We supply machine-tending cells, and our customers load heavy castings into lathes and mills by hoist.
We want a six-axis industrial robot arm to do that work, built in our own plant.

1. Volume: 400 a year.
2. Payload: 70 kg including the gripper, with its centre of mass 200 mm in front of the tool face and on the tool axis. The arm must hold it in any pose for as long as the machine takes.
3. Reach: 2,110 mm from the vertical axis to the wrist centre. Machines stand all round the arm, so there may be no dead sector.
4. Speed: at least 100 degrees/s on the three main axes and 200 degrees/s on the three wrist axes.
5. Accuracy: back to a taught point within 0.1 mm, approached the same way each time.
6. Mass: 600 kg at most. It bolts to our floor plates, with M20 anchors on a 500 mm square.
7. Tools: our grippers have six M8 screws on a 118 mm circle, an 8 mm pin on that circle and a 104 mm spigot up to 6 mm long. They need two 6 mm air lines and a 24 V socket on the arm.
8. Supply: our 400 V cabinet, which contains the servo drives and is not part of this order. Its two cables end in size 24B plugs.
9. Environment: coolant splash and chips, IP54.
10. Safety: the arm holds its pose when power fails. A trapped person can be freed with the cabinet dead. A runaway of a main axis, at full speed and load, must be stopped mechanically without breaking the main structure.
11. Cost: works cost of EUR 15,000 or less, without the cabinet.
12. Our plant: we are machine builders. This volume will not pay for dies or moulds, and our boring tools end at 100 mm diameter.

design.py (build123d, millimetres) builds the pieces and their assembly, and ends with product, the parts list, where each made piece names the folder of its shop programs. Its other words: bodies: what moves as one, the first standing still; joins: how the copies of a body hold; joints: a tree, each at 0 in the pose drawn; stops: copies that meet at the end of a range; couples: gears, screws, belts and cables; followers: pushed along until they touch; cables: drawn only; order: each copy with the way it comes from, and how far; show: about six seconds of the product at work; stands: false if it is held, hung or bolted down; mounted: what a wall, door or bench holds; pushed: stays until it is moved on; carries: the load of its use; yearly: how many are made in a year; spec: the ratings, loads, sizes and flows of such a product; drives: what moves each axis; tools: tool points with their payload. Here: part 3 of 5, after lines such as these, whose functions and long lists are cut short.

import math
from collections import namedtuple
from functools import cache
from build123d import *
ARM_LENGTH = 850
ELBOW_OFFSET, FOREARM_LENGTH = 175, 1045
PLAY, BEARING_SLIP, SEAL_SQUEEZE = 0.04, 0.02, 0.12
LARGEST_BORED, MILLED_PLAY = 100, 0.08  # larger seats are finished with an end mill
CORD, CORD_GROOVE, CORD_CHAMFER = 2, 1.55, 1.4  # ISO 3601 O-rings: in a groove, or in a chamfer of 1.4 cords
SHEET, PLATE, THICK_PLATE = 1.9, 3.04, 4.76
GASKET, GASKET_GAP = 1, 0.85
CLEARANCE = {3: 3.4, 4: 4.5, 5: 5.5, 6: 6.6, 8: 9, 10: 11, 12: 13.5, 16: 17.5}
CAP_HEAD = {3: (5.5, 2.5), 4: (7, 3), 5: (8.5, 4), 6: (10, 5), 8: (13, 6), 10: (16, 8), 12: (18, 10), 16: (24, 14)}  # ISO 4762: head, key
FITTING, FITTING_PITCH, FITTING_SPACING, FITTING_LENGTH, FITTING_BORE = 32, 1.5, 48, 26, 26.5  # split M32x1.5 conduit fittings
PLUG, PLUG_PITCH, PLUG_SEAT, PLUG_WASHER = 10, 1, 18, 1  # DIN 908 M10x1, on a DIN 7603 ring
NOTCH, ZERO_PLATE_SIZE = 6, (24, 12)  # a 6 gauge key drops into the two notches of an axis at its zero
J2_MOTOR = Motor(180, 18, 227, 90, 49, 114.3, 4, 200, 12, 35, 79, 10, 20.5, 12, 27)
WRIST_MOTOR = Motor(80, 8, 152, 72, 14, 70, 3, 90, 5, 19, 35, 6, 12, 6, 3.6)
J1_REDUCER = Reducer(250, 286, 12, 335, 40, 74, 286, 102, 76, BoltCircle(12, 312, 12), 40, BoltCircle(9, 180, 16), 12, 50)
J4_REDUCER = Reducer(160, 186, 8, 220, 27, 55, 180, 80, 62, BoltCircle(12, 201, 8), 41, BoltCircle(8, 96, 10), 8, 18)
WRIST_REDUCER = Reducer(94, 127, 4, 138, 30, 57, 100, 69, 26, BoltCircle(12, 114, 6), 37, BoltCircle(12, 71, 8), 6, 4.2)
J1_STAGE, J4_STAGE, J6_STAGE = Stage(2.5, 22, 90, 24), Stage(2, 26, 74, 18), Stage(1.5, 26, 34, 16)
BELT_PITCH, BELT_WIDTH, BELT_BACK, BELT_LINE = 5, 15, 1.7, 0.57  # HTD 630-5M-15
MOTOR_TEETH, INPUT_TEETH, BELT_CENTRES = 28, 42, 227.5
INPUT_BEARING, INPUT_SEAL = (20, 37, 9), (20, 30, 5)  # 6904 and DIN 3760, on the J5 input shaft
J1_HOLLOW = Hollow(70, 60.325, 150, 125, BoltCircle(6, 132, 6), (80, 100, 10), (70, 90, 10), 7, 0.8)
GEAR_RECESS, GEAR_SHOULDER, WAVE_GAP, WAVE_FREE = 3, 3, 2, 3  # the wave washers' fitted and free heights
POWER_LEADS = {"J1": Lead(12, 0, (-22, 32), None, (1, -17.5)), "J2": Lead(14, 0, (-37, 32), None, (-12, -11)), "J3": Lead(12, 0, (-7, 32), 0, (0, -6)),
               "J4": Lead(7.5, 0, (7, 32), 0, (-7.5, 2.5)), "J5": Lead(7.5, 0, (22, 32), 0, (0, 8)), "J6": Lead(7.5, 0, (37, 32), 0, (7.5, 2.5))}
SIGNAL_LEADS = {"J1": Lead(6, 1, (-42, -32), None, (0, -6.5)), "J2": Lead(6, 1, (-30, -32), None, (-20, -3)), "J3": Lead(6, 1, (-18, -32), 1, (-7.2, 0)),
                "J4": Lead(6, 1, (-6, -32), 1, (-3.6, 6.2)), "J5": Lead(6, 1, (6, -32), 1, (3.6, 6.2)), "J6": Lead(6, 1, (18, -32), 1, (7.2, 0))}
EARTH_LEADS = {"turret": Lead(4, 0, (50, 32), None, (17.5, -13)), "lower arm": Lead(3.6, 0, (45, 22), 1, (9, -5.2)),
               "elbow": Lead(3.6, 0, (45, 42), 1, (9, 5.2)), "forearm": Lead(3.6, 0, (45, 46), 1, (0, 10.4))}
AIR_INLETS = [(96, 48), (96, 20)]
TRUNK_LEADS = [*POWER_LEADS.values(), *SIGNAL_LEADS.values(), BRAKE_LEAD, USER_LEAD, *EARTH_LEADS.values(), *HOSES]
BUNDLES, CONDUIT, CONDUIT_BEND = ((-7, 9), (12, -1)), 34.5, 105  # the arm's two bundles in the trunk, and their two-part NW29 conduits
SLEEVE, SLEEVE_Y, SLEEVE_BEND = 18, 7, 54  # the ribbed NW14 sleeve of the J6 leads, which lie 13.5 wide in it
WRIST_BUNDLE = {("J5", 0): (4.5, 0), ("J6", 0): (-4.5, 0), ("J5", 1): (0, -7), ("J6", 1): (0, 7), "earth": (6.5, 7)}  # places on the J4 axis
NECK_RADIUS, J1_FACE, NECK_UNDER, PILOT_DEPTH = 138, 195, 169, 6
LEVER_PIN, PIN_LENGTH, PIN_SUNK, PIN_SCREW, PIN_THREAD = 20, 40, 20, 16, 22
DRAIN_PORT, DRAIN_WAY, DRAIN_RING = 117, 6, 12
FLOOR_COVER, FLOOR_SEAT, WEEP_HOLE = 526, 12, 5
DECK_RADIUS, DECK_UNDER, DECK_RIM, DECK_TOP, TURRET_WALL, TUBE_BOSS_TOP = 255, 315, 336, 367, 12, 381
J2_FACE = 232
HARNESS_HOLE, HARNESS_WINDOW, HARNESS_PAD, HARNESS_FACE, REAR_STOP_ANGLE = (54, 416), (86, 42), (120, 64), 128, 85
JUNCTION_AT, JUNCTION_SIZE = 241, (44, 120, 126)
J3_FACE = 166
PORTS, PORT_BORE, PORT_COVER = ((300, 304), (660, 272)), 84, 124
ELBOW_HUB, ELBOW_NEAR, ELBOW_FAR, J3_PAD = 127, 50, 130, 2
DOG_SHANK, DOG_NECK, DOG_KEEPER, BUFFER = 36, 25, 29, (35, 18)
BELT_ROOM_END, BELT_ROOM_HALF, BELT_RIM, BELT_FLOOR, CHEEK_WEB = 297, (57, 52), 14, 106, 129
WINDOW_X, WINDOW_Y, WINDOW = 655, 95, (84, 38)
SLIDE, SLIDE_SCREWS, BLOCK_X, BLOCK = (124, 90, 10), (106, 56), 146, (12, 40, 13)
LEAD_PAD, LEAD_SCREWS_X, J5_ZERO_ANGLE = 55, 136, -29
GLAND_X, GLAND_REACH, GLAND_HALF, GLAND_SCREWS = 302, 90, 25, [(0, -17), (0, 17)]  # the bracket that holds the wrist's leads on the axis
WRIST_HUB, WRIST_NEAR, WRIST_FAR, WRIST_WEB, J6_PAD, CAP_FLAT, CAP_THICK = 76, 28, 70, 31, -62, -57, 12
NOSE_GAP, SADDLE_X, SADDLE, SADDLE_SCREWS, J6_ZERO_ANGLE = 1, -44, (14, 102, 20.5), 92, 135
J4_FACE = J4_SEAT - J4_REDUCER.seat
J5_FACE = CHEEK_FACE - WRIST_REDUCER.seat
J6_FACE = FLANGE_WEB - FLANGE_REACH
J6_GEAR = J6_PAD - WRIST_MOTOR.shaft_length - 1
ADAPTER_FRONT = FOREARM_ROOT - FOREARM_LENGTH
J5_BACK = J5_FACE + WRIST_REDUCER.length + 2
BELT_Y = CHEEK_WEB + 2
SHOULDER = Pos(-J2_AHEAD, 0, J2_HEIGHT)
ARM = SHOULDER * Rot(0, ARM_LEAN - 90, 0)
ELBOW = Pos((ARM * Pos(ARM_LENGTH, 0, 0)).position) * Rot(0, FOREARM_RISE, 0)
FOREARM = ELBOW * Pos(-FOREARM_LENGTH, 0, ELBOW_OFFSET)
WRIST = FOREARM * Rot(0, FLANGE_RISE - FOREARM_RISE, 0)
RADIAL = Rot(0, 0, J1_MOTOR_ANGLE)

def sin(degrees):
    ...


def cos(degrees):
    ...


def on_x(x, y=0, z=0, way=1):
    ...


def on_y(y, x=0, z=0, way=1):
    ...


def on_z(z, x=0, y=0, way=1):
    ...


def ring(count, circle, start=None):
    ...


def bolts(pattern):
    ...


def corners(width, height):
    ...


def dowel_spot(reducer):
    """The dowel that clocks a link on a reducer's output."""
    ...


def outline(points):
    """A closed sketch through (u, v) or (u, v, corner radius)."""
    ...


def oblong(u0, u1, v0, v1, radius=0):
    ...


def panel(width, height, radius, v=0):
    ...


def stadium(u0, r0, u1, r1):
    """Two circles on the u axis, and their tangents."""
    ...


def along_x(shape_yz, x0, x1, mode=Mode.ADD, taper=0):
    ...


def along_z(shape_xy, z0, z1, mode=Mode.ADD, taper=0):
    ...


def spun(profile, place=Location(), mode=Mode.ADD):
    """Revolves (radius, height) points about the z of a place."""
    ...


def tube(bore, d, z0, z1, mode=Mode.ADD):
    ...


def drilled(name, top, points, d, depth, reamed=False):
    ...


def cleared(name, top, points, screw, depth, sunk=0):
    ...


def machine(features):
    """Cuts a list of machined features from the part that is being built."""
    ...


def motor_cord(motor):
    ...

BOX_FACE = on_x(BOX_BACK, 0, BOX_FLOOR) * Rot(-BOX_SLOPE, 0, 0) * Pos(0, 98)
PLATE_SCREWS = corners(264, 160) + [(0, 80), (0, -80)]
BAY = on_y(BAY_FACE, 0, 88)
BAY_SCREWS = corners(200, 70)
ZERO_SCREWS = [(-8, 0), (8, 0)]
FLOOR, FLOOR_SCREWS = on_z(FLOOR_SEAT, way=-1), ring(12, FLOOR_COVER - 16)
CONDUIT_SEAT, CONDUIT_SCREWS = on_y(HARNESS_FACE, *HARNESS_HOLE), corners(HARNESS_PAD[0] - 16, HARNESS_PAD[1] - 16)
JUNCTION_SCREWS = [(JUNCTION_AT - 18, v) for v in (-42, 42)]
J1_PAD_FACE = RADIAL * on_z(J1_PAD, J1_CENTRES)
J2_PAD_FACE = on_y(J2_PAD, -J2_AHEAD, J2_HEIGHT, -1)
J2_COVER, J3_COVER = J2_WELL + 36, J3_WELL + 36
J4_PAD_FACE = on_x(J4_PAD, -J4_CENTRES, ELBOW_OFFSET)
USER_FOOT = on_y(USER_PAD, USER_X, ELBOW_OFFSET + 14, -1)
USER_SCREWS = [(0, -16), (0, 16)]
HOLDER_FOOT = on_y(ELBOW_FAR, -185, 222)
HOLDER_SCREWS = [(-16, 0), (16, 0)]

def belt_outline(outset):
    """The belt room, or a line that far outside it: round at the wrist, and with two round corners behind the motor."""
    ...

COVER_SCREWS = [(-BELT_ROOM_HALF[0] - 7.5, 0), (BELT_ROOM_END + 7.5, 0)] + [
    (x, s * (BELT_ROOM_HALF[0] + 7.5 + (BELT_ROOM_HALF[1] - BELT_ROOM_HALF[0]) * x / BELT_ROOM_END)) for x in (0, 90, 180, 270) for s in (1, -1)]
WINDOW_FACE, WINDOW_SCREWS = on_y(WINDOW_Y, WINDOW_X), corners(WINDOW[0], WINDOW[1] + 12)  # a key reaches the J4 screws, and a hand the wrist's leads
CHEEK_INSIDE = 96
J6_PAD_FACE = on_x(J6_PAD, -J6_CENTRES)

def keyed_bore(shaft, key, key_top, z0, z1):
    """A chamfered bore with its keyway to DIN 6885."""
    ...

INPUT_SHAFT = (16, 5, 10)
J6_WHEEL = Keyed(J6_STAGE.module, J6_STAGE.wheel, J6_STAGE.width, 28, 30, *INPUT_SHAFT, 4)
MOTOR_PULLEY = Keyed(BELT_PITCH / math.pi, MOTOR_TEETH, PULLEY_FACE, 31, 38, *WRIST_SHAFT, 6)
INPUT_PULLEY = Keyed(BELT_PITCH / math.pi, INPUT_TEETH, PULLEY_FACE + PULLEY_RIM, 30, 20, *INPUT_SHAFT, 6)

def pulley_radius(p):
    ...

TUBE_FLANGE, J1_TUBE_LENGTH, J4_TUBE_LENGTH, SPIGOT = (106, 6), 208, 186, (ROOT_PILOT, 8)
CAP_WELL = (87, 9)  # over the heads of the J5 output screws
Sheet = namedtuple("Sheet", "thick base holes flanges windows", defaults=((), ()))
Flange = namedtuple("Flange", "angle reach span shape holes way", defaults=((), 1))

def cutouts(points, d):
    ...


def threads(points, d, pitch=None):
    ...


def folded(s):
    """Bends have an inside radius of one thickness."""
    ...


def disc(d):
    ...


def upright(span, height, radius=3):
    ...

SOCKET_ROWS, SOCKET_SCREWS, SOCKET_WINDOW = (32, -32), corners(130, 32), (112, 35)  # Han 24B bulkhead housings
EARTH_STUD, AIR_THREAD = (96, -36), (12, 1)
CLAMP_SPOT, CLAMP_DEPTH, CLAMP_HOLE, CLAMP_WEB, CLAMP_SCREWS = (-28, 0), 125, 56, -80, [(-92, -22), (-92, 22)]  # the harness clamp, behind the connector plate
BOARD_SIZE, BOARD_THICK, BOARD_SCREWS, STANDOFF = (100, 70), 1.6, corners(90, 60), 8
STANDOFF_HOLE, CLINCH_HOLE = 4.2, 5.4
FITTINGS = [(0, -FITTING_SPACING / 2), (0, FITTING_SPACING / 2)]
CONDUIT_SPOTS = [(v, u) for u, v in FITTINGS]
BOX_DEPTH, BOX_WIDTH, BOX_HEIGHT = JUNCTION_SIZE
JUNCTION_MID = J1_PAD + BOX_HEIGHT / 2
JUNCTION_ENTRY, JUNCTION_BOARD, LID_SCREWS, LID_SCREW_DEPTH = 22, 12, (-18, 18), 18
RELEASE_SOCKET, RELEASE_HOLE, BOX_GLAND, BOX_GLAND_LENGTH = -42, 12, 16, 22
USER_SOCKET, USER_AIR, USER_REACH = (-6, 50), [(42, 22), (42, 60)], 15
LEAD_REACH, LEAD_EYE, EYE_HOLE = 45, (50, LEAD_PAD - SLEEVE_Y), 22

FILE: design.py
HOLDER_REACH, HOLDER_HEIGHT, HOLDER_HALF, HOLDER_RIM = 24, 44, 48, 24
HOLDER_OFFSET = -24  # the fittings stand ahead of the screws, clear of the lower arm while J3's stop pin bends
HOLDER_SPAN, HOLDER_SPOTS = (HOLDER_OFFSET - HOLDER_HALF, HOLDER_OFFSET + HOLDER_HALF), [(HOLDER_OFFSET + v, HOLDER_HEIGHT) for _, v in FITTINGS]

CONNECTOR_PLATE = Sheet(THICK_PLATE, panel(280, 176, 6), cutouts(PLATE_SCREWS, CLEARANCE[5]) + threads([(u, v + row) for row in SOCKET_ROWS for u, v in SOCKET_SCREWS], 4) + threads(AIR_INLETS, *AIR_THREAD)
                        + threads([EARTH_STUD], 6) + threads(CLAMP_SCREWS, 5), windows=[panel(*SOCKET_WINDOW, 2, row) for row in SOCKET_ROWS])
CONNECTOR_GASKET = Sheet(GASKET, panel(280, 176, 6), cutouts(PLATE_SCREWS, CLEARANCE[5]), windows=[panel(236, 136, 12)])

CLAMP_BRACKET = Sheet(PLATE, oblong(2 * PLATE, CLAMP_DEPTH - 2 * PLATE, -36, 36), [],
                      [Flange(0, CLAMP_DEPTH, (-36, 36), upright((-36, 36), CLAMP_SPOT[0] - CLAMP_WEB + 36), cutouts([(0, CLAMP_SPOT[0] - CLAMP_WEB)], CLAMP_HOLE)),
                       Flange(180, 0, (-36, 36), upright((-36, 36), 25), cutouts([(v, CLAMP_WEB + PLATE - u) for u, v in CLAMP_SCREWS], CLEARANCE[5]), -1)])
BATTERY_LID = Sheet(SHEET, panel(218, 104, 6), cutouts(BAY_SCREWS, CLEARANCE[5]) + cutouts(BOARD_SCREWS, STANDOFF_HOLE))
BATTERY_GASKET = Sheet(GASKET, panel(218, 104, 6), cutouts(BAY_SCREWS, CLEARANCE[5]), windows=[panel(154, 78, 10)])
FLOOR_PLATE = Sheet(SHEET, disc(FLOOR_COVER), cutouts(FLOOR_SCREWS, CLEARANCE[5]) + cutouts([(0, 0)], WEEP_HOLE))
FLOOR_GASKET = Sheet(GASKET, disc(FLOOR_COVER), cutouts(FLOOR_SCREWS, CLEARANCE[5]), windows=[disc(FLOOR_COVER - 32)])
BELT_COVER = Sheet(SHEET, belt_outline(BELT_RIM), cutouts(COVER_SCREWS, CLEARANCE[4]))
BELT_GASKET = BELT_COVER._replace(thick=GASKET, windows=[belt_outline(0)])
WINDOW_COVER = Sheet(SHEET, panel(WINDOW[0] + 20, WINDOW[1] + 24, 12), cutouts(WINDOW_SCREWS, CLEARANCE[4]))
WINDOW_GASKET = WINDOW_COVER._replace(thick=GASKET, windows=[panel(*WINDOW, 16)])
ZERO_PLATE = Sheet(SHEET, panel(*ZERO_PLATE_SIZE, 1), cutouts(ZERO_SCREWS, CLEARANCE[3]), windows=[panel(NOTCH, 10, 0.5, ZERO_PLATE_SIZE[1] / 2)])
LOAD_RING = Sheet(PLATE, disc(CAP_WELL[0] - 1), cutouts(bolts(WRIST_REDUCER.output_screws), CLEARANCE[8]), windows=[disc(55)])
J2_HUB_COVER = Sheet(SHEET, disc(J2_COVER), cutouts(ring(6, J2_COVER - 16), CLEARANCE[5]))
J3_HUB_COVER = Sheet(SHEET, disc(J3_COVER), cutouts(ring(6, J3_COVER - 16), CLEARANCE[5]))
HARNESS_COVER = Sheet(THICK_PLATE, disc(PORT_COVER), cutouts(ring(4, PORT_COVER - 18), CLEARANCE[5]) + threads(FITTINGS, FITTING, FITTING_PITCH))
CONDUIT_PLATE = Sheet(THICK_PLATE, panel(*HARNESS_PAD, 12), cutouts(CONDUIT_SCREWS, CLEARANCE[5]) + threads(CONDUIT_SPOTS, FITTING, FITTING_PITCH))
GLAND_BRACKET = Sheet(THICK_PLATE, outline([(-7, -GLAND_HALF, 4), (GLAND_REACH - 2 * THICK_PLATE, -GLAND_HALF), (GLAND_REACH - 2 * THICK_PLATE, GLAND_HALF), (-7, GLAND_HALF, 4), (-7, 9), (58, 9, 8), (58, -9, 8), (-7, -9)]),
                      cutouts(GLAND_SCREWS, CLEARANCE[5]), [Flange(0, GLAND_REACH, (-GLAND_HALF, GLAND_HALF), upright((-GLAND_HALF, GLAND_HALF), CHEEK_INSIDE + GLAND_HALF), threads([(0, CHEEK_INSIDE)], FITTING, FITTING_PITCH))])
LARGE_WASHER = Sheet(THICK_PLATE, disc(34), cutouts([(0, 0)], CLEARANCE[8]))
SMALL_WASHER = Sheet(PLATE, disc(26), cutouts([(0, 0)], CLEARANCE[6]))
CONDUIT_HOLDER = Sheet(THICK_PLATE, outline([*[(u, 2 * THICK_PLATE - HOLDER_REACH) for u in HOLDER_SPAN], (28, 12, 6), (-28, 12, 6)]), cutouts(HOLDER_SCREWS, CLEARANCE[6]),
                       [Flange(-90, HOLDER_REACH, HOLDER_SPAN, upright(HOLDER_SPAN, HOLDER_HEIGHT + HOLDER_RIM, HOLDER_RIM), threads(HOLDER_SPOTS, FITTING, FITTING_PITCH))])
SOCKET_BRACKET = Sheet(PLATE, outline([(-11, -28, 4), (USER_REACH - 2 * PLATE, -28), (USER_REACH - 2 * PLATE, 56), (-11, 56, 4)]), cutouts(USER_SCREWS, CLEARANCE[6]),
                       [Flange(0, USER_REACH, (-28, 56), upright((-28, 56), 76), threads([USER_SOCKET], 20, 1) + threads(USER_AIR, *AIR_THREAD))])
LEAD_BRACKET = Sheet(SHEET, outline([(-9, -20, 4), (LEAD_REACH - 2 * SHEET, -20), (LEAD_REACH - 2 * SHEET, 20), (-9, 20, 4)]), cutouts([(0, -13), (0, 13)], CLEARANCE[5]),
                     [Flange(0, LEAD_REACH, (-20, 20), [(20, 14), (64, 36, 4), (64, 62, 8), (36, 62, 4), (-20, 20)], cutouts([LEAD_EYE], EYE_HOLE))])
LID_GAP = 0.6
INSIDE, FOOT_REACH = BOX_WIDTH / 2 - SHEET, BOX_HEIGHT / 2
JUNCTION_BACK = Sheet(SHEET, outline([(LID_GAP - INSIDE, 2 * SHEET - FOOT_REACH), (INSIDE - 2 * SHEET, 2 * SHEET - FOOT_REACH), (INSIDE - 2 * SHEET, BOX_HEIGHT / 2 - 3), (LID_GAP - INSIDE, BOX_HEIGHT / 2 - 3)]),
                      cutouts([(u, v + JUNCTION_BOARD) for u, v in BOARD_SCREWS], STANDOFF_HOLE),
                      [Flange(-90, FOOT_REACH, (-50, 50), upright((-50, 50), 29), cutouts([(v, JUNCTION_AT + SHEET - u) for u, v in JUNCTION_SCREWS], CLEARANCE[6]), -1),
                       Flange(0, INSIDE, (-28, BOX_HEIGHT / 2 - 3), upright((-28, BOX_HEIGHT / 2 - 3), 26), cutouts([(v, LID_SCREW_DEPTH) for v in LID_SCREWS], CLINCH_HOLE))])
LID_U, LID_V, LID_RISE = BOX_WIDTH / 2 - 2 * SHEET, BOX_HEIGHT / 2 - 2 * SHEET, BOX_DEPTH - SHEET - LID_GAP
JUNCTION_LID = Sheet(SHEET, oblong(-LID_U, LID_U, -LID_V, LID_V), [],
                     [Flange(90, BOX_HEIGHT / 2, (0.5 - LID_U, LID_U - 0.5), [(LID_U - 0.5, LID_RISE), (0.5 - LID_U, LID_RISE)]),
                      Flange(-90, BOX_HEIGHT / 2, (0.5 - LID_U, LID_U - 0.5), [(LID_U - 0.5, LID_RISE), (0.5 - LID_U, LID_RISE)], cutouts([(0, BOX_DEPTH - JUNCTION_ENTRY)], BOX_GLAND + 0.3)),
                      Flange(180, BOX_WIDTH / 2, (0.5 - LID_V, LID_V - 0.5), [(LID_V - 0.5, BOX_DEPTH), (0.5 - LID_V, BOX_DEPTH)],
                             cutouts([(v, BOX_DEPTH - LID_SCREW_DEPTH) for v in LID_SCREWS], CLEARANCE[4]) + cutouts([(-RELEASE_SOCKET, BOX_DEPTH / 2)], RELEASE_HOLE)),
                      Flange(0, BOX_WIDTH / 2, (0.5 - LID_V, LID_V - 0.5), [(LID_V - 0.5, BOX_DEPTH), (0.5 - LID_V, BOX_DEPTH)])])


@cache
def make_connector_plate():
    return folded(CONNECTOR_PLATE)


@cache
def make_connector_gasket():
    return folded(CONNECTOR_GASKET)


@cache
def make_battery_lid():
    return folded(BATTERY_LID)


@cache
def make_battery_gasket():
    return folded(BATTERY_GASKET)


@cache
def make_clamp_bracket():
    return folded(CLAMP_BRACKET)


@cache
def make_belt_cover():
    return folded(BELT_COVER)


@cache
def make_belt_gasket():
    return folded(BELT_GASKET)


@cache
def make_window_cover():
    return folded(WINDOW_COVER)


@cache
def make_window_gasket():
    return folded(WINDOW_GASKET)


@cache
def make_zero_plate():
    return folded(ZERO_PLATE)


@cache
def make_load_ring():
    return folded(LOAD_RING)


@cache
def make_floor_plate():
    return folded(FLOOR_PLATE)


@cache
def make_floor_gasket():
    return folded(FLOOR_GASKET)


@cache
def make_j2_hub_cover():
    return folded(J2_HUB_COVER)


@cache
def make_j3_hub_cover():
    return folded(J3_HUB_COVER)


@cache
def make_harness_cover():
    return folded(HARNESS_COVER)


@cache
def make_conduit_plate():
    return folded(CONDUIT_PLATE)


@cache
def make_gland_bracket():
    return folded(GLAND_BRACKET)


@cache
def make_large_end_washer():
    return folded(LARGE_WASHER)


@cache
def make_small_end_washer():
    return folded(SMALL_WASHER)


@cache
def make_conduit_holder():
    return folded(CONDUIT_HOLDER)


@cache
def make_socket_bracket():
    return folded(SOCKET_BRACKET)


@cache
def make_lead_bracket():
    return folded(LEAD_BRACKET)


@cache
def make_junction_back():
    return folded(JUNCTION_BACK)


@cache
def make_junction_lid():
    return folded(JUNCTION_LID)


CELLS, CELL_PEGS, PEG_HOLE = ((16, -11), (16, 11)), ((-2.75, -6), (-49.23, 6)), 2.64  # two AA holders, Keystone 2460


def circuit_board(pegs=()):
    with BuildPart() as part:
        with BuildSketch():
            Rectangle(*BOARD_SIZE)
            with Locations(*BOARD_SCREWS):
                Circle(1.6, mode=Mode.SUBTRACT)
            for peg in pegs:
                with Locations(peg):
                    Circle(PEG_HOLE / 2, mode=Mode.SUBTRACT)
        extrude(amount=BOARD_THICK)
    return part.part


@cache
def make_battery_board():
    return circuit_board([(u + du, v + dv) for u, v in CELLS for du, dv in CELL_PEGS])


@cache
def make_brake_board():
    return circuit_board()


# Bought units. A servo motor's flange face is z = 0, its shaft points to -z, and its plugs stand on +x.

FRONT_BEARING = 5
MOTOR_SEAM = 0.8


def shoulder(m):
    return -m.spigot_length - 1


def motor_inside(m):
    """Journal, bearing outside and width, and stator outside."""
    journal = {19: 25, 24: 30, 35: 40}[m.shaft]
    return journal, 2 * journal - 8, m.frame // 10 + 1, round(0.8 * m.frame)


def motor_seal(m):
    """The oil seal in the spigot, which closes the grease room at the shaft."""
    journal = motor_inside(m)[0]
    return journal, journal + 12, 7


def motor_plugs(m):
    """Mouths of the power and the encoder plug, and their diameter."""
    if m is WRIST_MOTOR:
        return on_z(70, m.frame / 2 + 7, -10), on_z(m.length - 24, m.frame / 2 + 7, 8), 13
    side, reach, out = (-36, 44, 36) if m is J2_MOTOR else (0, 24, 31)
    return on_y(side + reach, m.frame / 2 + out, m.length - 24), on_y(reach, m.cap / 2 + out + 8, m.length + m.cap_length / 2), 26


@cache
def make_motor_case(m):
    half, (journal, race, width, stator) = m.frame / 2, motor_inside(m)
    spot, tail, (power, encoder, plug) = m.circle / 2 * cos(45), m.length - round(m.frame * 0.3), motor_plugs(m)
    with BuildPart() as part:
        along_z(panel(m.frame, m.frame, m.frame / 14), 0, m.flange)
        with BuildSketch(Plane.XY.offset(m.flange)) as body:
            Rectangle(m.frame - 1, m.frame - 1)
            chamfer(body.vertices(), 0.13 * m.frame)
        extrude(amount=m.length - m.flange)
        with BuildSketch(Plane.XY.offset(tail)):  # the seam between the stator's and the brake's housing
            add(body.sketch_local)
            offset(amount=-MOTOR_SEAM, mode=Mode.SUBTRACT)
        extrude(amount=-MOTOR_SEAM, mode=Mode.SUBTRACT)
        along_z(panel(m.cap, m.cap, 3 if m is WRIST_MOTOR else m.cap / 6), m.length, m.length + m.cap_length)
        fillet(part.faces().sort_by(Axis.Z)[-1].edges(), 2)
        with BuildSketch(Plane.XY.offset(m.flange)):  # grooves for the screws' heads
            with PolarLocations(m.circle / 2 + 15, 4, 45):
                SlotCenterToCenter(30, CAP_HEAD[m.screw][0] + 3)
        extrude(amount=m.length + m.cap_length, mode=Mode.SUBTRACT)
        if m is not WRIST_MOTOR:  # notches in the corners of the brake's housing
            with Locations(*[(u, v, tail) for u, v in corners(m.frame, m.frame)]):
                Cylinder(0.21 * m.frame, m.length - tail, align=(Align.CENTER, Align.CENTER, Align.MIN), mode=Mode.SUBTRACT)
        spun([(0, 0), (m.spigot / 2 - PLAY / 2, 0), (m.spigot / 2 - PLAY / 2, 0.5 - m.spigot_length), (m.spigot / 2 - 0.5, -m.spigot_length), (0, -m.spigot_length)])
        for elbow in (mouth * Pos(0, 0, -1.7 * plug) for mouth in (power, encoder)):
            x, y, z = elbow.position
            along_x(oblong(y - plug / 2, y + plug / 2, z - plug / 2, z + plug / 2, 3), m.cap / 2 - 6, (half if z < m.length else m.cap / 2) + 5)
            spun([(0, 0), (plug / 2 - 2, 0), (plug / 2 - 2, x - m.cap / 2), (0, x - m.cap / 2)], on_x(m.cap / 2, y, z))
            spun([(0, -plug / 2 - 1), (plug / 2 - 0.3, -plug / 2 - 1, plug / 3), (plug / 2 - 0.3, plug), (plug / 2 - 1.5, plug), (plug / 2 - 1.5, plug * 1.7), (0, plug * 1.7)], elbow)
        top, (_, seal, seal_width) = m.length + m.cap_length - 3, motor_seal(m)
        spun([(0, -10), (seal / 2, -10), (seal / 2, seal_width - m.spigot_length), (journal / 2 + 0.5, seal_width - m.spigot_length), (journal / 2 + 0.5, FRONT_BEARING), (race / 2, FRONT_BEARING),
              (race / 2, FRONT_BEARING + width + 2), (stator / 2, FRONT_BEARING + width + 2), (stator / 2, m.length - width - 6), (race / 2, m.length - width - 6),
              (race / 2, m.length - 4), (m.cap * 0.25, m.length - 4), (m.cap * 0.25, m.length - 2), (m.cap * 0.4, m.length - 2), (m.cap * 0.4, top), (0, top)], mode=Mode.SUBTRACT)
        with Locations(*corners(2 * spot, 2 * spot)):
            Cylinder(CLEARANCE[m.screw] / 2, 2 * m.flange, mode=Mode.SUBTRACT)
    return part.part


@cache
def make_motor_rotor(m):
    journal, _, width, stator = motor_inside(m)
    r, tip, magnets = m.shaft / 2 - 0.005, -m.shaft_length, stator * 0.28
    with BuildPart() as part:
        spun([(0, tip + 2.7 * m.end_screw), (m.end_screw / 2, tip + 2.7 * m.end_screw), (m.end_screw / 2, tip), (r - 0.5, tip), (r, tip + 0.5), (r, shoulder(m)), (journal / 2 - 0.02, shoulder(m)),
              (journal / 2 - 0.02, FRONT_BEARING + width), (journal / 2 + 2, FRONT_BEARING + width), (journal / 2 + 2, 0.2 * m.length), (magnets, 0.2 * m.length), (magnets, 0.6 * m.length), (journal / 2 - 0.02, 0.6 * m.length),
              (journal / 2 - 0.02, m.length - 4), (4, m.length - 4), (4, m.length + 6), (0, m.length + 6)])
        along_x(panel(m.key - 0.02, m.shaft_length + shoulder(m) - 6, m.key / 2 - 0.1, (tip + shoulder(m)) / 2), r - 2, m.key_top)
    return part.part


@cache
def make_motor_stator(m):
    _, _, width, stator = motor_inside(m)
    with BuildPart() as part:
        tube(stator * 0.56 + 1, stator, 0.2 * m.length, 0.6 * m.length)
        tube(stator * 0.62, stator * 0.9, FRONT_BEARING + width + 5, 0.66 * m.length)
    return part.part


@cache
def make_motor_brake(m):
    journal, _, width, stator = motor_inside(m)
    with BuildPart() as part:
        tube(journal + 0.6, stator * 0.92, 0.7 * m.length, m.length - width - 6)
    return part.part


@cache
def make_motor_encoder(m):
    with BuildPart() as part:
        tube(8.6, m.cap * 0.7, m.length - 2, m.length + m.cap_length * 0.6)
    return part.part


@cache
def make_motor_bearing(m):
    journal, race, width, _ = motor_inside(m)
    return make_ring(journal, race, width)


@cache
def make_ring(bore, d, width):
    """A bearing, a dowel or a washer, on z = 0."""
    with BuildPart() as part:
        tube(bore, d, 0, width)
    return part.part


@cache
def make_bearing_ring(bearing, outer):
    """The outer ring with its track, or the inner ring with its row of balls as one bead."""
    bore, d, width = bearing
    circle, ball = (bore + d) / 2, 0.15 * (d - bore)
    with BuildPart() as part:
        tube(*((circle + ball, d) if outer else (bore, circle - ball)), 0, width)
        with Locations((0, 0, width / 2)):
            Torus(circle / 2, ball + (0.05 if outer else 0), mode=Mode.SUBTRACT if outer else Mode.ADD)
    return part.part


INPUT_COLLAR = (34, 56, 64)  # the input shaft's bearing in the carrier


def sleeve_collar(r, hollow, play=0):
    """The input sleeve's bearing in the carrier."""
    return hollow.sleeve + 8 + 4 * play, r.length - 28 - play, r.length - 18 + play


def reducer_inside(r):
    """Lip seal section, main bearing section and width, and where the first bearing lies."""
    lip, section = (3, 5) if r is WRIST_REDUCER else (8, round(r.output * 0.06))
    section, width = (13, 14) if r is J4_REDUCER else (section, round(r.length * 0.13))  # those of J4 are rollers
    return lip, section, width, r.nose_at + lip + (12 if r is WRIST_REDUCER else 4)


def output_thread(r):
    return 1.5 * r.output_screws.screw + (7 if r is J4_REDUCER else 5)


def dowel_depth(r):
    return {6: 9, 8: 11, 10: 13, 12: 15}[r.dowel]


@cache
def make_reducer_case(r):
    play = PLAY if r.pilot <= LARGEST_BORED else MILLED_PLAY
    lip, pilot, bore, groove = reducer_inside(r)[0], (r.pilot - play) / 2, r.output / 2 + 0.5, r.seat + 5
    with BuildPart() as part:
        spun([(bore + lip, r.nose_at), (r.nose / 2 - 1, r.nose_at), (r.nose / 2, r.nose_at + 1), (r.nose / 2, r.flange_at), (r.flange / 2 - 2, r.flange_at), (r.flange / 2, r.flange_at + 2), (r.flange / 2, r.seat - 1),
              (r.flange / 2 - 1, r.seat), (pilot, r.seat), (pilot, groove - 1.4), (pilot - 1.55, groove - 1.4), (pilot - 1.55, groove + 1.4), (pilot, groove + 1.4), (pilot, r.length - 0.5), (pilot - 0.5, r.length),
              (bore, r.length), (bore, r.nose_at + lip), (bore + lip, r.nose_at + lip)])
        screws = r.case_screws
        machine([cleared("case screws", on_z(r.nose_at, way=-1), bolts(screws), screws.screw, r.seat - r.nose_at + 1, r.head_at - r.nose_at if r.head_at > r.flange_at else 0)])
    return part.part


@cache
def make_reducer_output(r, hollow=None):
    """The carrier, with the room of its cranks and cycloid discs."""
    _, section, width, first = reducer_inside(r)
    rim, last = (r.output - PLAY) / 2, r.length - 1 - width
    with BuildPart() as part:
        spun([(r.bore / 2, 0), (rim - 0.5, 0), (rim, 0.5), (rim, first), (rim - section, first), (rim - section, first + width), (rim - 1, first + width), (rim - 1, last), (rim - section, last),
              (rim - section, r.length - 1), (r.bore / 2, r.length - 1)])
        if r is WRIST_REDUCER:
            tube(0, INPUT_COLLAR[0] + 0.2, INPUT_COLLAR[1] - 0.05, INPUT_COLLAR[2] + 0.05, Mode.SUBTRACT)
        if hollow:
            tube(0, hollow.sleeve + 1, r.length - 31, r.length, Mode.SUBTRACT)
            tube(0, *sleeve_collar(r, hollow, 0.05), Mode.SUBTRACT)
        if r is J1_REDUCER:
            machine([drilled("drain port", on_z(0, way=-1), [(0, DRAIN_PORT)], DRAIN_WAY, first + 1)])
        machine([drilled("output threads", on_z(0, way=-1), bolts(r.output_screws), r.output_screws.screw, output_thread(r)), drilled("dowel", on_z(0, way=-1), dowel_spot(r), r.dowel, dowel_depth(r))])
    return part.part


@cache
def make_reducer_bearing(r):
    _, section, width, _ = reducer_inside(r)
    return make_ring(r.output - 2 * section, r.output + 1, width)


@cache
def make_reducer_seal(r):
    lip = reducer_inside(r)[0]
    return make_lip_seal(r.output, r.output + 1 + 2 * lip, lip)


@cache
def make_lip_seal(shaft, d, width):
    """DIN 3760, with its lip and its rim as moulded."""
    r, section = shaft / 2, (d - shaft) / 2
    with BuildPart() as part:
        spun([(r + 0.1 * section, 0), (d / 2 + 0.15, 0), (d / 2 + 0.15, width), (r + 0.1 * section, width), (r - SEAL_SQUEEZE * section, 0.7 * width), (r - SEAL_SQUEEZE * section, 0.3 * width)])
    return part.part


@cache
def make_o_ring(mean, cord=CORD):
    with BuildPart() as part:
        Torus(mean / 2, cord / 2)
    return part.part


def in_chamfer(cord):
    """How far the middle of an O-ring in a chamfer lies from the spigot and from the flange."""
    return CORD_CHAMFER * cord * (1 - cos(45))


def wave_washer_size(hollow):
    """Bore, outside and free height, for the bearing's outer ring."""
    return hollow.bearing[1] - 9, hollow.bearing[1] - 1, WAVE_FREE


@cache
def make_wave_washer(hollow):
    """Its waves lie about z = 0, at their free height."""
    bore, d, height = wave_washer_size(hollow)
    angles = [45 * k / hollow.waves for k in range(8 * hollow.waves)]
    rims = [Edge.make_spline([(r * cos(a), r * sin(a), ((height - hollow.strip) * cos(hollow.waves * a) - hollow.strip) / 2) for a in angles], periodic=True) for r in (bore / 2, d / 2)]
    with BuildPart() as part:
        add(Solid.extrude(Face.make_surface_from_curves(*rims), (0, 0, hollow.strip)))
    return part.part


@cache
def make_end_cap():
    with BuildPart() as part:
        spun([(0, 0), (WRIST_REDUCER.bore / 2 + 0.15, 0), (WRIST_REDUCER.bore / 2 + 0.15, 7), (11, 7), (11, 2), (0, 2)])
    return part.part


@cache
def make_clinch_nut():
    with BuildPart() as part:
        spun([(2, -0.9), (CLINCH_HOLE / 2, -0.9), (CLINCH_HOLE / 2, 0), (3.95, 0), (3.95, 2), (2, 2)])
    return part.part


@cache
def make_input_sleeve(r, hollow):
    with BuildPart() as part:
        tube(r.bore, hollow.sleeve - PLAY, r.length - 30, hollow.sleeve_end)
        tube(r.bore, *sleeve_collar(r, hollow))
        machine([drilled("gear threads", on_z(hollow.sleeve_end), bolts(hollow.screws), hollow.screws.screw, 16)])
    return part.part


@cache
def make_input_gear(r, m, length):
    """Sits on the motor's shaft, in the motor's coordinates; its teeth are inside the reducer."""
    with BuildPart() as part:
        tube(CLEARANCE[m.end_screw], r.bore - 2, shoulder(m) - length, shoulder(m))
        keyed_bore(m.shaft, m.key, m.key_top, -m.shaft_length - 2, shoulder(m))
    return part.part


def shaft_tip(shoulder_at, wheel):
    return shoulder_at + wheel.length - wheel.sunk - 1


@cache
def make_input_shaft(shoulder_at, wheel):
    """That of J5 has a journal for the bearing and the seal behind its pulley."""
    shaft, key, key_top = INPUT_SHAFT
    r, tip = shaft / 2 - 0.005, shaft_tip(shoulder_at, wheel)
    journal = INPUT_BEARING[0] / 2 + 0.005
    neck = [(12, J5_BACK - J5_FACE), (journal, J5_BACK - J5_FACE), (journal, shoulder_at - 0.5), (journal - 0.5, shoulder_at)] if wheel is INPUT_PULLEY else [(12, shoulder_at)]
    with BuildPart() as part:
        spun([(0, 22), (12, 22), *neck, (r, shoulder_at), (r, tip - 0.5), (r - 0.5, tip), (3, tip), (3, tip - 16), (0, tip - 16)])
        tube(0, *INPUT_COLLAR)
        along_x(panel(key - 0.02, tip - shoulder_at - 2, key / 2 - 0.1, (shoulder_at + tip) / 2), r - 2, key_top)
    return part.part


@cache
def make_belt():
    """Its teeth are left off."""
    big, small = pulley_radius(INPUT_PULLEY), pulley_radius(MOTOR_PULLEY)
    with BuildPart() as part:
        along_z(stadium(0, big + BELT_BACK, BELT_CENTRES, small + BELT_BACK), 0, BELT_WIDTH)
        along_z(stadium(0, big, BELT_CENTRES, small), 0, BELT_WIDTH, Mode.SUBTRACT)
    return part.part


def hexagon(across, z0, z1, mode=Mode.ADD):
    along_z(ring(6, across / cos(30), 0), z0, z1, mode)


@cache
def make_screw(d, length):
    """ISO 4762."""
    head, key = CAP_HEAD[d]
    with BuildPart() as part:
        spun([(0, -length), (d / 2, -length), (d / 2, 0), (head / 2, 0), (head / 2, 0.9 * d), (head / 2 - 0.1 * d, d), (0, d)])
        hexagon(key, 0.45 * d, d, Mode.SUBTRACT)
    return part.part


JACK_LENGTH = 35  # leaves 5 to tension the belt with


@cache
def make_jack_screw():
    """ISO 4017."""
    with BuildPart() as part:
        hexagon(8, 0, 3.5)
        tube(0, 5, -JACK_LENGTH, 0)
    return part.part


@cache
def make_lock_nut():
    """ISO 4032 M5."""
    with BuildPart() as part:
        hexagon(8, 0, 4.7)
        tube(0, 5, 0, 4.7, Mode.SUBTRACT)
    return part.part


@cache
def make_earth_nut():
    """ISO 4032 M6."""
    with BuildPart() as part:
        hexagon(10, 0, 5.2)
        tube(0, 6, 0, 5.2, Mode.SUBTRACT)
    return part.part


WASHER = (10.5, 20, 2)  # ISO 7089 M10
LOCK_WASHER, LUG_THICK, LUG_LENGTH, LUG_BARREL = 0.7, 1, 20, 6


@cache
def make_earth_washer():
    """DIN 6798 A 6.4, as clamped."""
    with BuildPart() as part:
        along_z([(r * cos(15 * k), r * sin(15 * k)) for k, r in enumerate([5.5, 4.6] * 12)], 0, LOCK_WASHER)
        tube(0, 6.4, 0, LOCK_WASHER, Mode.SUBTRACT)
    return part.part


@cache
def make_earth_lug():
    """DIN 46234 6-6."""
    with BuildPart() as part:
        along_z(stadium(0, 5.5, 12, 2.5), 0, LUG_THICK)
        tube(0, 6.5, 0, LUG_THICK, Mode.SUBTRACT)
        spun([(2, 11), (LUG_BARREL / 2, 11), (LUG_BARREL / 2, LUG_LENGTH), (2, LUG_LENGTH)], on_x(0, 0, LUG_BARREL / 2 + 0.1))
    return part.part


@cache
def make_plug_washer():
    return make_ring(PLUG + 0.2, 16, PLUG_WASHER)


def trunk_spot(lead):
    """Where a lead lies in the trunk that goes up through J1."""
    return Vector(lead.offset) + (Vector() if lead.bundle is None else Vector(BUNDLES[lead.bundle]))


def trunk_insert(profile):
    """A slit rubber insert with a hole of its own for every lead and hose."""
    with BuildPart() as part:
        spun(profile)
        for lead in TRUNK_LEADS:
            with Locations(trunk_spot(lead)):
                Cylinder(lead.d / 2, 60, mode=Mode.SUBTRACT)
    return part.part


@cache
def make_harness_clamp():
    """Grips the leads behind the connector plate, a metre of free length from where they turn with the turret."""
    r = CLAMP_HOLE / 2
    return trunk_insert([(0, -PLATE - 5), (r, -PLATE - 5), (r + 1.5, -PLATE), (r, -PLATE), (r, 0), (r + 4, 0), (r + 4, 10, 2), (0, 10)])


@cache
def make_harness_seal():
    """Closes the turret's mouth over the J1 tube, and holds the leads off the tube's edge. The mouth squeezes it shut round the leads."""
    r, squeeze = J1_HOLLOW.tube / 2 + 2, 1.5
    return trunk_insert([(0, -7), (r - 0.5, -7), (r + squeeze, -5), (r + squeeze, 0), (46, 0), (46, 8, 3), (0, 8)])


@cache
def make_tube_bush(hollow, bore):
    """Lines a mouth of a cable tube with a round edge."""
    r, lip = hollow.bore / 2, hollow.tube / 2 - 2
    with BuildPart() as part:
        spun([(bore / 2, -12, 1.5), (r - 0.5, -12), (r + 0.02, -11), (r + 0.02, 0), (lip, 0), (lip, 1.5), (bore / 2, 1.5, 4)])
    return part.part


INSERT_LENGTH, INSERT_SQUEEZE = 12, (0.6, 0.8)  # a tenth of the rubber, in the conduits and in the wrist lead glands
ARM_LEADS = [[lead for lead in TRUNK_LEADS if lead.bundle == side] for side in (0, 1)]
INSERTS = {
    "Power lead insert": [(lead.d, lead.offset) for lead in ARM_LEADS[0]],
    "Turret signal insert": [(lead.d, lead.offset) for lead in ARM_LEADS[1]],
    "Elbow signal insert": [(lead.d, lead.offset) for lead in ARM_LEADS[1] if lead is not EARTH_LEADS["lower arm"]],
    "Wrist lead insert": [(EARTH_LEADS["forearm"].d if key == "earth" else (POWER_LEADS, SIGNAL_LEADS)[key[1]][key[0]].d, spot) for key, spot in WRIST_BUNDLE.items()],
}


def make_lead_insert(name):
    """A slit rubber insert with a hole of its own for every lead. Its fitting squeezes it shut, so that it seals and grips them."""
    with BuildPart() as part:
        tube(0, FITTING_BORE + 2 * INSERT_SQUEEZE["Wrist" in name], -INSERT_LENGTH / 2, INSERT_LENGTH / 2)
        for d, spot in INSERTS[name]:
            with Locations(spot):
                Cylinder(d / 2, INSERT_LENGTH, mode=Mode.SUBTRACT)
    return part.part


@cache
def make_stop_buffer():
    """Stretched over the J3 stop pin."""
    with BuildPart() as part:
        tube(DOG_NECK - 0.6, BUFFER[0], 0, BUFFER[1])
    return part.part


@cache
def make_plug():
    with BuildPart() as part:
        tube(0, 14, 0, 3)
        tube(0, PLUG, -8, 0)
        hexagon(5, -2, 3, Mode.SUBTRACT)
    return part.part


@cache
def make_pivot_screw():
    """ISO 7379."""
    r, top = LEVER_PIN / 2 - 0.03, PIN_LENGTH + 14
    with BuildPart() as part:
        spun([(0, -PIN_THREAD), (PIN_SCREW / 2, -PIN_THREAD), (PIN_SCREW / 2, 0), (r, 0), (r, PIN_LENGTH), (15, PIN_LENGTH), (15, top - 1), (14, top), (0, top)])
        hexagon(10, top - 8, top, Mode.SUBTRACT)
    return part.part


@cache
def make_standoff():
    with BuildPart() as part:
        spun([(1.5, 0), (STANDOFF_HOLE / 2, 0), (STANDOFF_HOLE / 2, STANDOFF), (1.5, STANDOFF)])
    return part.part


@cache
def make_fitting(thread, d, length, bore):
    """A gland, conduit fitting, air union or round socket, with its thread to -z."""
    with BuildPart() as part:
        hexagon(d * 0.92, 0, 6)
        spun([(0, -8), (thread / 2, -8), (thread / 2, 0), (d * 0.42, 0), (d * 0.42, length * 0.45), (d / 2, length * 0.45), (d / 2, length, d / 6), (0, length)])
        if bore:
            tube(0, bore, -8, length, Mode.SUBTRACT)
    return part.part


@cache
def make_gland_nut():
    with BuildPart() as part:
        hexagon(22, 0, 5)
        tube(0, BOX_GLAND, 0, 5, Mode.SUBTRACT)
    return part.part


@cache
def make_release_socket():
    """With its cap on."""
    r = RELEASE_HOLE / 2
    with BuildPart() as part:
        spun([(0, -9), (r - 1, -9), (r + 0.5, -SHEET - 0.5), (r + 0.5, -SHEET), (r, -SHEET), (r, 0), (r + 2, 0), (r + 2, 2), (r, 2), (r, 4), (r + 1.5, 4), (r + 1.5, 12, 1), (0, 12)])
    return part.part


@cache
def make_lead_clip():
    """A two-part bushing that snaps into the bracket's eye and grips the sleeve by its ribs."""
    r = EYE_HOLE / 2
    with BuildPart() as part:
        spun([(SLEEVE / 2, -SHEET - 3), (r - 0.5, -SHEET - 3), (r + 0.5, -SHEET - 0.5), (r + 0.5, -SHEET), (r, -SHEET), (r, 0), (r + 2, 0), (r + 2, 5), (SLEEVE / 2, 5, 2)])
    return part.part


@cache
def make_trunk_socket():
    with BuildPart() as part:
        along_z(panel(140, 43, 4), 0, 4)
        along_z(panel(117, 43, 4), 4, 29)
        along_z(panel(SOCKET_WINDOW[0] - 4, SOCKET_WINDOW[1] - 2, 2), -14, 0)
        along_z(panel(104, 34, 2), 12, 29, Mode.SUBTRACT)
        with Locations(*SOCKET_SCREWS):
            Cylinder(CLEARANCE[4] / 2, 8, mode=Mode.SUBTRACT)
    return part.part


# Where each copy stands, and on which body it goes

AT, PLACE, BODIES = {}, {}, {"base": []}
FLIP = Rot(180, 0, 0)


def fit(name, body, *places):
    """Places copies of a piece on a body, and gives their names."""
    first = len(AT.setdefault(name, []))
    AT[name] += places
    names = [f"{name}-{first + k + 1}" for k in range(len(places))]
    PLACE.update(zip(names, places))
    BODIES.setdefault(body, []).extend(names)
    return names


def screws(d, length, body, face, points=((0, 0),)):
    """The step that drives socket screws whose heads bear on a face."""
    return put(fit(f"Screw M{d}x{length}", body, *[face * Pos(u, v) for u, v in points]), face, length + 20)


def axis_of(place):
    return [round(v, 6) for v in place.z_axis.direction]


def point(place, x=0, y=0, z=0):
    return [round(v, 3) for v in (place * Pos(x, y, z)).position]


def put(names, place, travel):
    """A step from the +z side of a place; a negative travel comes from -z."""
    return {"put": names, "from": axis_of(place if travel > 0 else place * FLIP), "travel": abs(travel)}

def group(name, steps, place, travel):
    return [{"group": name, "steps": [{"put": steps[0]["put"]}, *steps[1:]]}, put([f"@{name}"], place, travel)]


def meshing(wheel, motor, stage):
    """The turn of a motor's rotor at which its pinion's teeth stand in the wheel's gaps."""
    to_pinion, to_wheel = (wheel.inverse() * motor).position, (motor.inverse() * wheel).position
    way = 1 if wheel.z_axis.direction.dot(motor.z_axis.direction) > 0 else -1
    phase = way * math.degrees(math.atan2(to_pinion.Y, to_pinion.X)) * stage.wheel / 360
    return Rot(0, 0, math.degrees(math.atan2(to_wheel.Y, to_wheel.X)) - (0.5 - phase) % 1 * 360 / stage.pinion)


def motor(tag, m, place, body, rotor, turn=Location()):
    width = motor_inside(m)[2]
    names = [n for part in ("case", "stator", "brake", "encoder") for n in fit(f"{tag} motor {part}", body, place)]
    names += fit(f"{tag} motor bearing", body, place * Pos(0, 0, FRONT_BEARING), place * Pos(0, 0, m.length - 4 - width)) + fit(f"{tag} motor seal", body, place * Pos(0, 0, -m.spigot_length))
    return names + fit(f"{tag} motor rotor", rotor, place * turn)


def motor_ring(tag, m, place, body):
    return put(fit(f"{tag} motor O-ring", body, place * Pos(0, 0, -in_chamfer(motor_cord(m)))), place, -m.shaft_length - 10)


def face_seal(name, body, output, way=-1):
    """The step that lays an O-ring on a reducer's output face or, with way 1, in the recess that will meet it."""
    return put(fit(name, body, output * Pos(0, 0, -CORD_GROOVE / 2)), output, way * 20)


def earth_lug(body, face):
    """Steps that lay a serrated washer and a ring terminal on a face."""
    return [put(fit(name, body, face * Pos(0, 0, rise)), face, 20) for name, rise in (("Earth washer", 0), ("Earth lug", LOCK_WASHER))]


def earthing(body, face):
    return [*earth_lug(body, face), screws(6, 10, body, face * Pos(0, 0, LOCK_WASHER + LUG_THICK))]


def motor_screws(m, place, body, length):
    return screws(m.screw, length, body, place * Pos(0, 0, m.flange), ring(4, m.circle)) | {"travel": m.length + length + 20}


def reducer(tag, r, case, case_body, output, output_body):
    _, _, width, first = reducer_inside(r)
    names = fit(f"{tag} reducer case", case_body, case) + fit(f"{tag} reducer output", output_body, output)
    names += fit(f"{tag} main bearing", case_body, case * Pos(0, 0, first), case * Pos(0, 0, r.length - 1 - width))
    return names + fit(f"{tag} output seal", case_body, case * Pos(0, 0, r.nose_at)) + fit(f"{tag} O-ring", case_body, case * Pos(0, 0, r.seat + 5))


def case_screws(r, case, body, length):
    return screws(r.case_screws.screw, length, body, case * on_z(r.head_at, way=-1), bolts(r.case_screws))


def output_screws(r, output, body, grip, length):
    return screws(r.output_screws.screw, length, body, output * on_z(-grip, way=-1), bolts(r.output_screws))


def dowel(r, output, body, length, carrier):
    """The step that presses the dowel into a bare reducer, while an anvil still reaches the back of its carrier."""
    place = output * on_z(dowel_depth(r), *dowel_spot(r)[0], way=-1)
    names = fit(f"Dowel {r.dowel}x{length}", body, place)
    JOINS.append([names[0], carrier, "press"])
    return put(names, place, length + 10)


def keyed(name, wheel, seat_, body, screw, length):
    """Steps that put a wheel on a shaft, against the shoulder at seat_ (z toward the shoulder), with its end washer and screw."""
    place = seat_ * Pos(0, 0, -wheel.length)
    size, sheet = ("Large", LARGE_WASHER) if screw == 8 else ("Small", SMALL_WASHER)
    washer = fit(f"{size} end washer", body, place * on_z(wheel.sunk, way=-1))
    return [put(fit(name, body, place), place, -80), put(washer, place, -20), screws(screw, length, body, place * on_z(wheel.sunk - sheet.thick, way=-1))]


def ball_bearing(name, place, shaft, housing):
    """Its inner ring is pressed on a shaft (body, copy), and its outer ring slides into the housing."""
    inner, outer = fit(f"{name} inner ring", shaft[0], place), fit(f"{name} outer ring", housing, place)
    JOINS.append([*inner, shaft[1], "press"])
    return put(inner + outer, place, 30)


def centre_drive(tag, stage, hollow, case, housing, body, length):
    """Steps that put the centre gear and its bearing on a hollow reducer."""
    place = case * Pos(0, 0, hollow.sleeve_end - GEAR_RECESS)
    return [put(fit(f"{tag} centre gear", body, place), place, 40), screws(hollow.screws.screw, length, body, place * Pos(0, 0, stage.width - 7), bolts(hollow.screws)),
            ball_bearing(f"{tag} gear bearing", place * Pos(0, 0, stage.width + GEAR_SHOULDER), (body, f"{tag} centre gear-1"), housing)]


def washered_screws(r, output, body, grip, length, travel):
    """Steps that drive a reducer's output screws, each with a hardened washer on it."""
    d, steps = r.output_screws.screw, []
    for k, spot in enumerate(bolts(r.output_screws), 1):
        face = output * on_z(-grip, way=-1) * Pos(*spot)
        steps += group(f"screw and washer {k}", [screws(d, length, body, face * Pos(0, 0, WASHER[2])), put(fit("Washer", body, face), face, -length - 10)], face, travel)
    return steps


def zero_plate(body, face):
    """Its notch is set on that of the other link when the robot is calibrated."""
    return cover("Zero plate", body, face, SHEET, 3, 6, ZERO_SCREWS)


def plug(body, place, sunk=2):
    return [put(fit(name, body, place * Pos(0, 0, rise - sunk)), place, 70) for name, rise in (("Plug washer", 0), ("Grease plug", PLUG_WASHER))]


def cover(name, body, face, thick, d, length, points, gasket=None):
    steps = [put(fit(gasket, body, face * Pos(0, 0, (GASKET_GAP - GASKET) / 2)), face, 60)] if gasket else []
    place = face * Pos(0, 0, GASKET_GAP if gasket else 0)
    return steps + [put(fit(name, body, place), face, 60), screws(d, length, body, place * Pos(0, 0, thick), points)]


def board(name, body, far_face, sheet):
    """Steps that stand a board on four clinched standoffs; far_face is the sheet's other side."""
    posts = fit("Standoff", body, *[far_face * Pos(u, v) for u, v in BOARD_SCREWS])
    JOINS.extend([post, sheet, "press"] for post in posts)
    top = far_face * Pos(0, 0, STANDOFF)
    return [put(posts, far_face, -20), put(fit(name, body, top), top, 40), screws(3, 6, body, top * Pos(0, 0, BOARD_THICK), BOARD_SCREWS)]


def fittings(name, body, *places):
    return put(fit(name, body, *places), places[0], 60)


def snap_in(name, body, place, sheet):
    names = fit(name, body, place)
    JOINS.append([*names, sheet, "snap"])
    return put(names, place, 20)


def push_in(name, body, place, housing, travel):
    names = fit(name, body, place)
    JOINS.append([*names, housing, "press"])
    return put(names, place, travel)


JOINS = []
UP = Location()
J1_AT = on_z(J1_FACE)
J2_CASE, J2_OUT = SHOULDER * on_y(J2_FACE, way=-1), ARM * on_y(J2_FACE, way=-1)
J3_CASE, J3_OUT = ELBOW * on_y(J3_FACE, way=-1), ARM * on_y(J3_FACE, ARM_LENGTH, way=-1)
J4_AT = ELBOW * on_x(J4_FACE, 0, ELBOW_OFFSET)
J5_CASE, J5_OUT = FOREARM * on_y(J5_FACE), WRIST * on_y(J5_FACE)
J6_AT = WRIST * on_x(J6_FACE)
J1_SERVO, J2_SERVO, J3_SERVO = J1_PAD_FACE, J2_PAD_FACE * Rot(0, 0, -90), ELBOW * on_y(J3_PAD, way=-1) * Rot(0, 0, 180)
J4_SERVO, J5_SERVO, J6_SERVO = ELBOW * J4_PAD_FACE * Rot(0, 0, 90), FOREARM * on_y(BELT_FLOOR, BELT_CENTRES, way=-1), WRIST * J6_PAD_FACE * Rot(0, 0, -90)
J2_INPUT, J3_INPUT = 127, 121  # lengths of the input gears
J5_SHOULDER, J6_SHOULDER = BELT_Y + INPUT_PULLEY.width - INPUT_PULLEY.length - J5_FACE, J6_GEAR + J6_WHEEL.width - J6_WHEEL.length - J6_FACE
J6_WHEEL_SEAT = J6_AT * on_z(J6_SHOULDER, way=-1)
J1_TURN, J4_TURN, J6_TURN = meshing(J1_AT, J1_SERVO, J1_STAGE), meshing(J4_AT, J4_SERVO, J4_STAGE), meshing(J6_WHEEL_SEAT, J6_SERVO, J6_STAGE)


def geared_motor(tag, size, m, place, turn, body, pinion, lengths):
    """Steps that fit a pinion to its motor, and the motor to its pad."""
    steps = [{"put": motor(size, m, place, body, f"{tag} rotor", turn)}, motor_ring(size, m, place, body),
             *keyed(f"{tag} pinion", pinion, place * turn * Pos(0, 0, shoulder(m)), f"{tag} rotor", m.end_screw, lengths[0])]
    return [*group(f"{tag} motor", steps, place, 120), motor_screws(m, place, body, lengths[1])]


def direct_drive(tag, r, m, case, output, servo, bodies, gear_length, dowel_length, lengths):
    """Steps that fit a solid reducer with its dowel, and then the motor with the reducer's input gear on its shaft."""
    steps = [{"put": motor(tag, m, servo, bodies[0], f"{tag} rotor")}, motor_ring(tag, m, servo, bodies[0]), put(fit(f"{tag} input gear", f"{tag} rotor", servo), servo, -100),
             screws(m.end_screw, lengths[2], f"{tag} rotor", servo * on_z(shoulder(m) - gear_length, way=-1))]
    pinned = [{"put": reducer(tag, r, case, bodies[0], output, bodies[1])}, dowel(r, output, bodies[1], dowel_length, f"{tag} reducer output-1")]
    return [*group(f"{tag} reducer", pinned, case, -200), case_screws(r, case, bodies[0], lengths[0]), *group(f"{tag} motor", steps, servo, 300),
            motor_screws(m, servo, bodies[0], lengths[1]), face_seal(f"{tag} face O-ring", bodies[1], output)]


def port_cover(k):
    face = ARM * on_y(PORTS[k][1], PORTS[k][0])
    return [*cover("Harness cover", "lower arm", face, THICK_PLATE, 5, 12, ring(4, PORT_COVER - 18)), fittings("Conduit fitting", "lower arm", *[face * Pos(u, v, THICK_PLATE) for u, v in FITTINGS])]


PLATE_AT = BOX_FACE * Pos(0, 0, GASKET_GAP)
PLATE_FRONT = PLATE_AT * Pos(0, 0, THICK_PLATE)
PLATE_EARTH = PLATE_AT * on_z(0, *EARTH_STUD, -1) * Rot(0, 0, -90)
J1_TUBE_AT = on_z(NECK_UNDER - TUBE_FLANGE[1])
LID_AT = BAY * Pos(0, 0, GASKET_GAP)
BATTERY_AT = LID_AT * on_z(SHEET, way=-1)
JUNCTION = RADIAL * on_x(JUNCTION_AT, 0, JUNCTION_MID)
HOLDER = ELBOW * HOLDER_FOOT
HOLDER_MOUTHS = [HOLDER * on_y(THICK_PLATE - HOLDER_REACH, *spot) for spot in HOLDER_SPOTS]
USER = ELBOW * USER_FOOT
USER_FRONT = [USER * on_x(USER_REACH - PLATE, *spot, way=-1) for spot in (USER_SOCKET, *USER_AIR)]
LEAD_FOOT = FOREARM * on_y(LEAD_PAD, LEAD_SCREWS_X, way=-1)
LEAD_CLIP = LEAD_FOOT * on_x(LEAD_REACH - SHEET, *LEAD_EYE, -1)
BOX_GLAND_AT = JUNCTION * on_y(-BOX_HEIGHT / 2, 0, JUNCTION_ENTRY, -1)
RELEASE_AT = JUNCTION * on_x(BOX_WIDTH / 2, RELEASE_SOCKET, BOX_DEPTH / 2)
SLIDE_TOP = FOREARM * on_y(BELT_FLOOR + SLIDE[2], BELT_CENTRES)
BLOCK_AT = FOREARM * on_y(BELT_FLOOR, BLOCK_X)
JACK_TIP = BELT_CENTRES - SLIDE[0] / 2 - BLOCK_X
CAP_AT = WRIST * on_y(WRIST_NEAR, way=-1)
ADAPTER_AT = ELBOW * on_x(ADAPTER_FRONT, 0, ELBOW_OFFSET)
SADDLE_AT = CAP_AT * Pos(SADDLE_X, 0, CAP_THICK)
TURRET_MOUTHS = [CONDUIT_SEAT * Pos(u, v, THICK_PLATE) for u, v in CONDUIT_SPOTS]
FOREARM_GLAND = FOREARM * on_x(GLAND_X + GLAND_REACH - THICK_PLATE, way=-1)
J4_TUBE_AT = ADAPTER_AT * Pos(0, 0, -SPIGOT[1])
BRACKET_AT = PLATE_AT * Pos(CLAMP_WEB, 0) * Rot(0, 90, 0)


def via(body, frame, bend, *points):
    """Corners of a lead's way, each with its bend radius."""
    return [(body, (frame * Pos(*p)).position, bend) for p in points]


def beside(way, offset):
    """A way that runs parallel to another, without twist; the offset is square to the first run."""
    runs = [(b[1] - a[1]).normalized() for a, b in zip(way, way[1:])]
    corners_ = [(way[0][0], way[0][1] + offset, way[0][2])]
    for (body, at, bend), before, after in zip(way[1:], runs, runs[1:]):
        mitre, inward = offset - before * offset.dot(after) / (1 + before.dot(after)), after - before * before.dot(after)
        corners_.append((body, at + mitre, bend - (offset.dot(inward.normalized()) if inward.length > 1e-6 else 0)))
        offset = mitre - after * mitre.dot(after)
    return corners_ + [(way[-1][0], way[-1][1] + offset, way[-1][2])]


# From the harness seal down the J1 tube, and in a loose loop over the base's floor to the clamp. This metre takes J1's half turn each way
TRUNK_BEND, TRUNK_Z = 75, 48
TRUNK = (via("turret", UP, 0, (0, 0, TUBE_BOSS_TOP + 8), (0, 0, TUBE_BOSS_TOP - 7)) + via("base", UP, TRUNK_BEND + 10, (0, 0, TRUNK_Z)) + via("base", UP, TRUNK_BEND, (-165, 0, TRUNK_Z), (-165, -152, TRUNK_Z), (75, -152, TRUNK_Z))
         + via("base", PLATE_AT, TRUNK_BEND, (*CLAMP_SPOT, -CLAMP_DEPTH - 90), (*CLAMP_SPOT, -CLAMP_DEPTH)))
CLAMP_AT = Plane(TRUNK[-1][1], x_dir=beside(TRUNK, Vector(1, 0))[-1][1] - TRUNK[-1][1], z_dir=-PLATE_AT.z_axis.direction).location
BUNDLE_BEND = 44
J2_LOOPS = [(337, (62, 498, 640), 160), (352, (125, 506, 662), 144)]  # for each conduit: its rise from one end, its middle corner, and its rise from the other end
J3_LOOPS = [(168, (95, 374, 19), 129), (127, (145, 413, 49), 112)]


def port_mouth(k, side):
    return ARM * on_y(PORTS[k][1] + THICK_PLATE, PORTS[k][0], -FITTINGS[side][1])


def round_j2(side):
    """From the turret's conduit plate to the first harness port: 810 long, where J2's range needs 770."""
    rise, middle, fall = J2_LOOPS[side]
    return (via("turret", TURRET_MOUTHS[side], CONDUIT_BEND, (0, 0, FITTING_LENGTH), (0, 0, rise))
            + via("lower arm", UP, CONDUIT_BEND, middle) + via("lower arm", port_mouth(0, side), CONDUIT_BEND, (0, 0, fall), (0, 0, FITTING_LENGTH)))


def through_arm(side):
    return via("lower arm", ARM, BUNDLE_BEND, (PORTS[0][0], 250, -FITTINGS[side][1]), (PORTS[1][0], 222, -FITTINGS[side][1]))


def round_j3(side):
    """From the second harness port to the conduit holder: 730 long, where J3's range needs 670."""
    rise, middle, fall = J3_LOOPS[side]
    return (via("lower arm", port_mouth(1, side), CONDUIT_BEND, (0, 0, FITTING_LENGTH), (0, 0, rise))
            + via("lower arm", ELBOW, CONDUIT_BEND, middle) + via("elbow", HOLDER_MOUTHS[side], CONDUIT_BEND, (0, 0, fall), (0, 0, FITTING_LENGTH)))


def into_conduit(side):
    """A bundle's way from the harness seal to its fitting on the turret."""
    return via("turret", UP, BUNDLE_BEND, (*BUNDLES[side], TUBE_BOSS_TOP + 8), (*BUNDLES[side], 464)) + via("turret", TURRET_MOUTHS[side], BUNDLE_BEND, (0, 0, -46), (0, 0, 0))


def arm_bundle(side):
    """A bundle's way from the harness seal to the back of the conduit holder."""
    return into_conduit(side)[:-1] + round_j2(side)[1:-1] + through_arm(side) + round_j3(side)[1:-1] + via("elbow", HOLDER_MOUTHS[side], 0, (0, 0, -8))
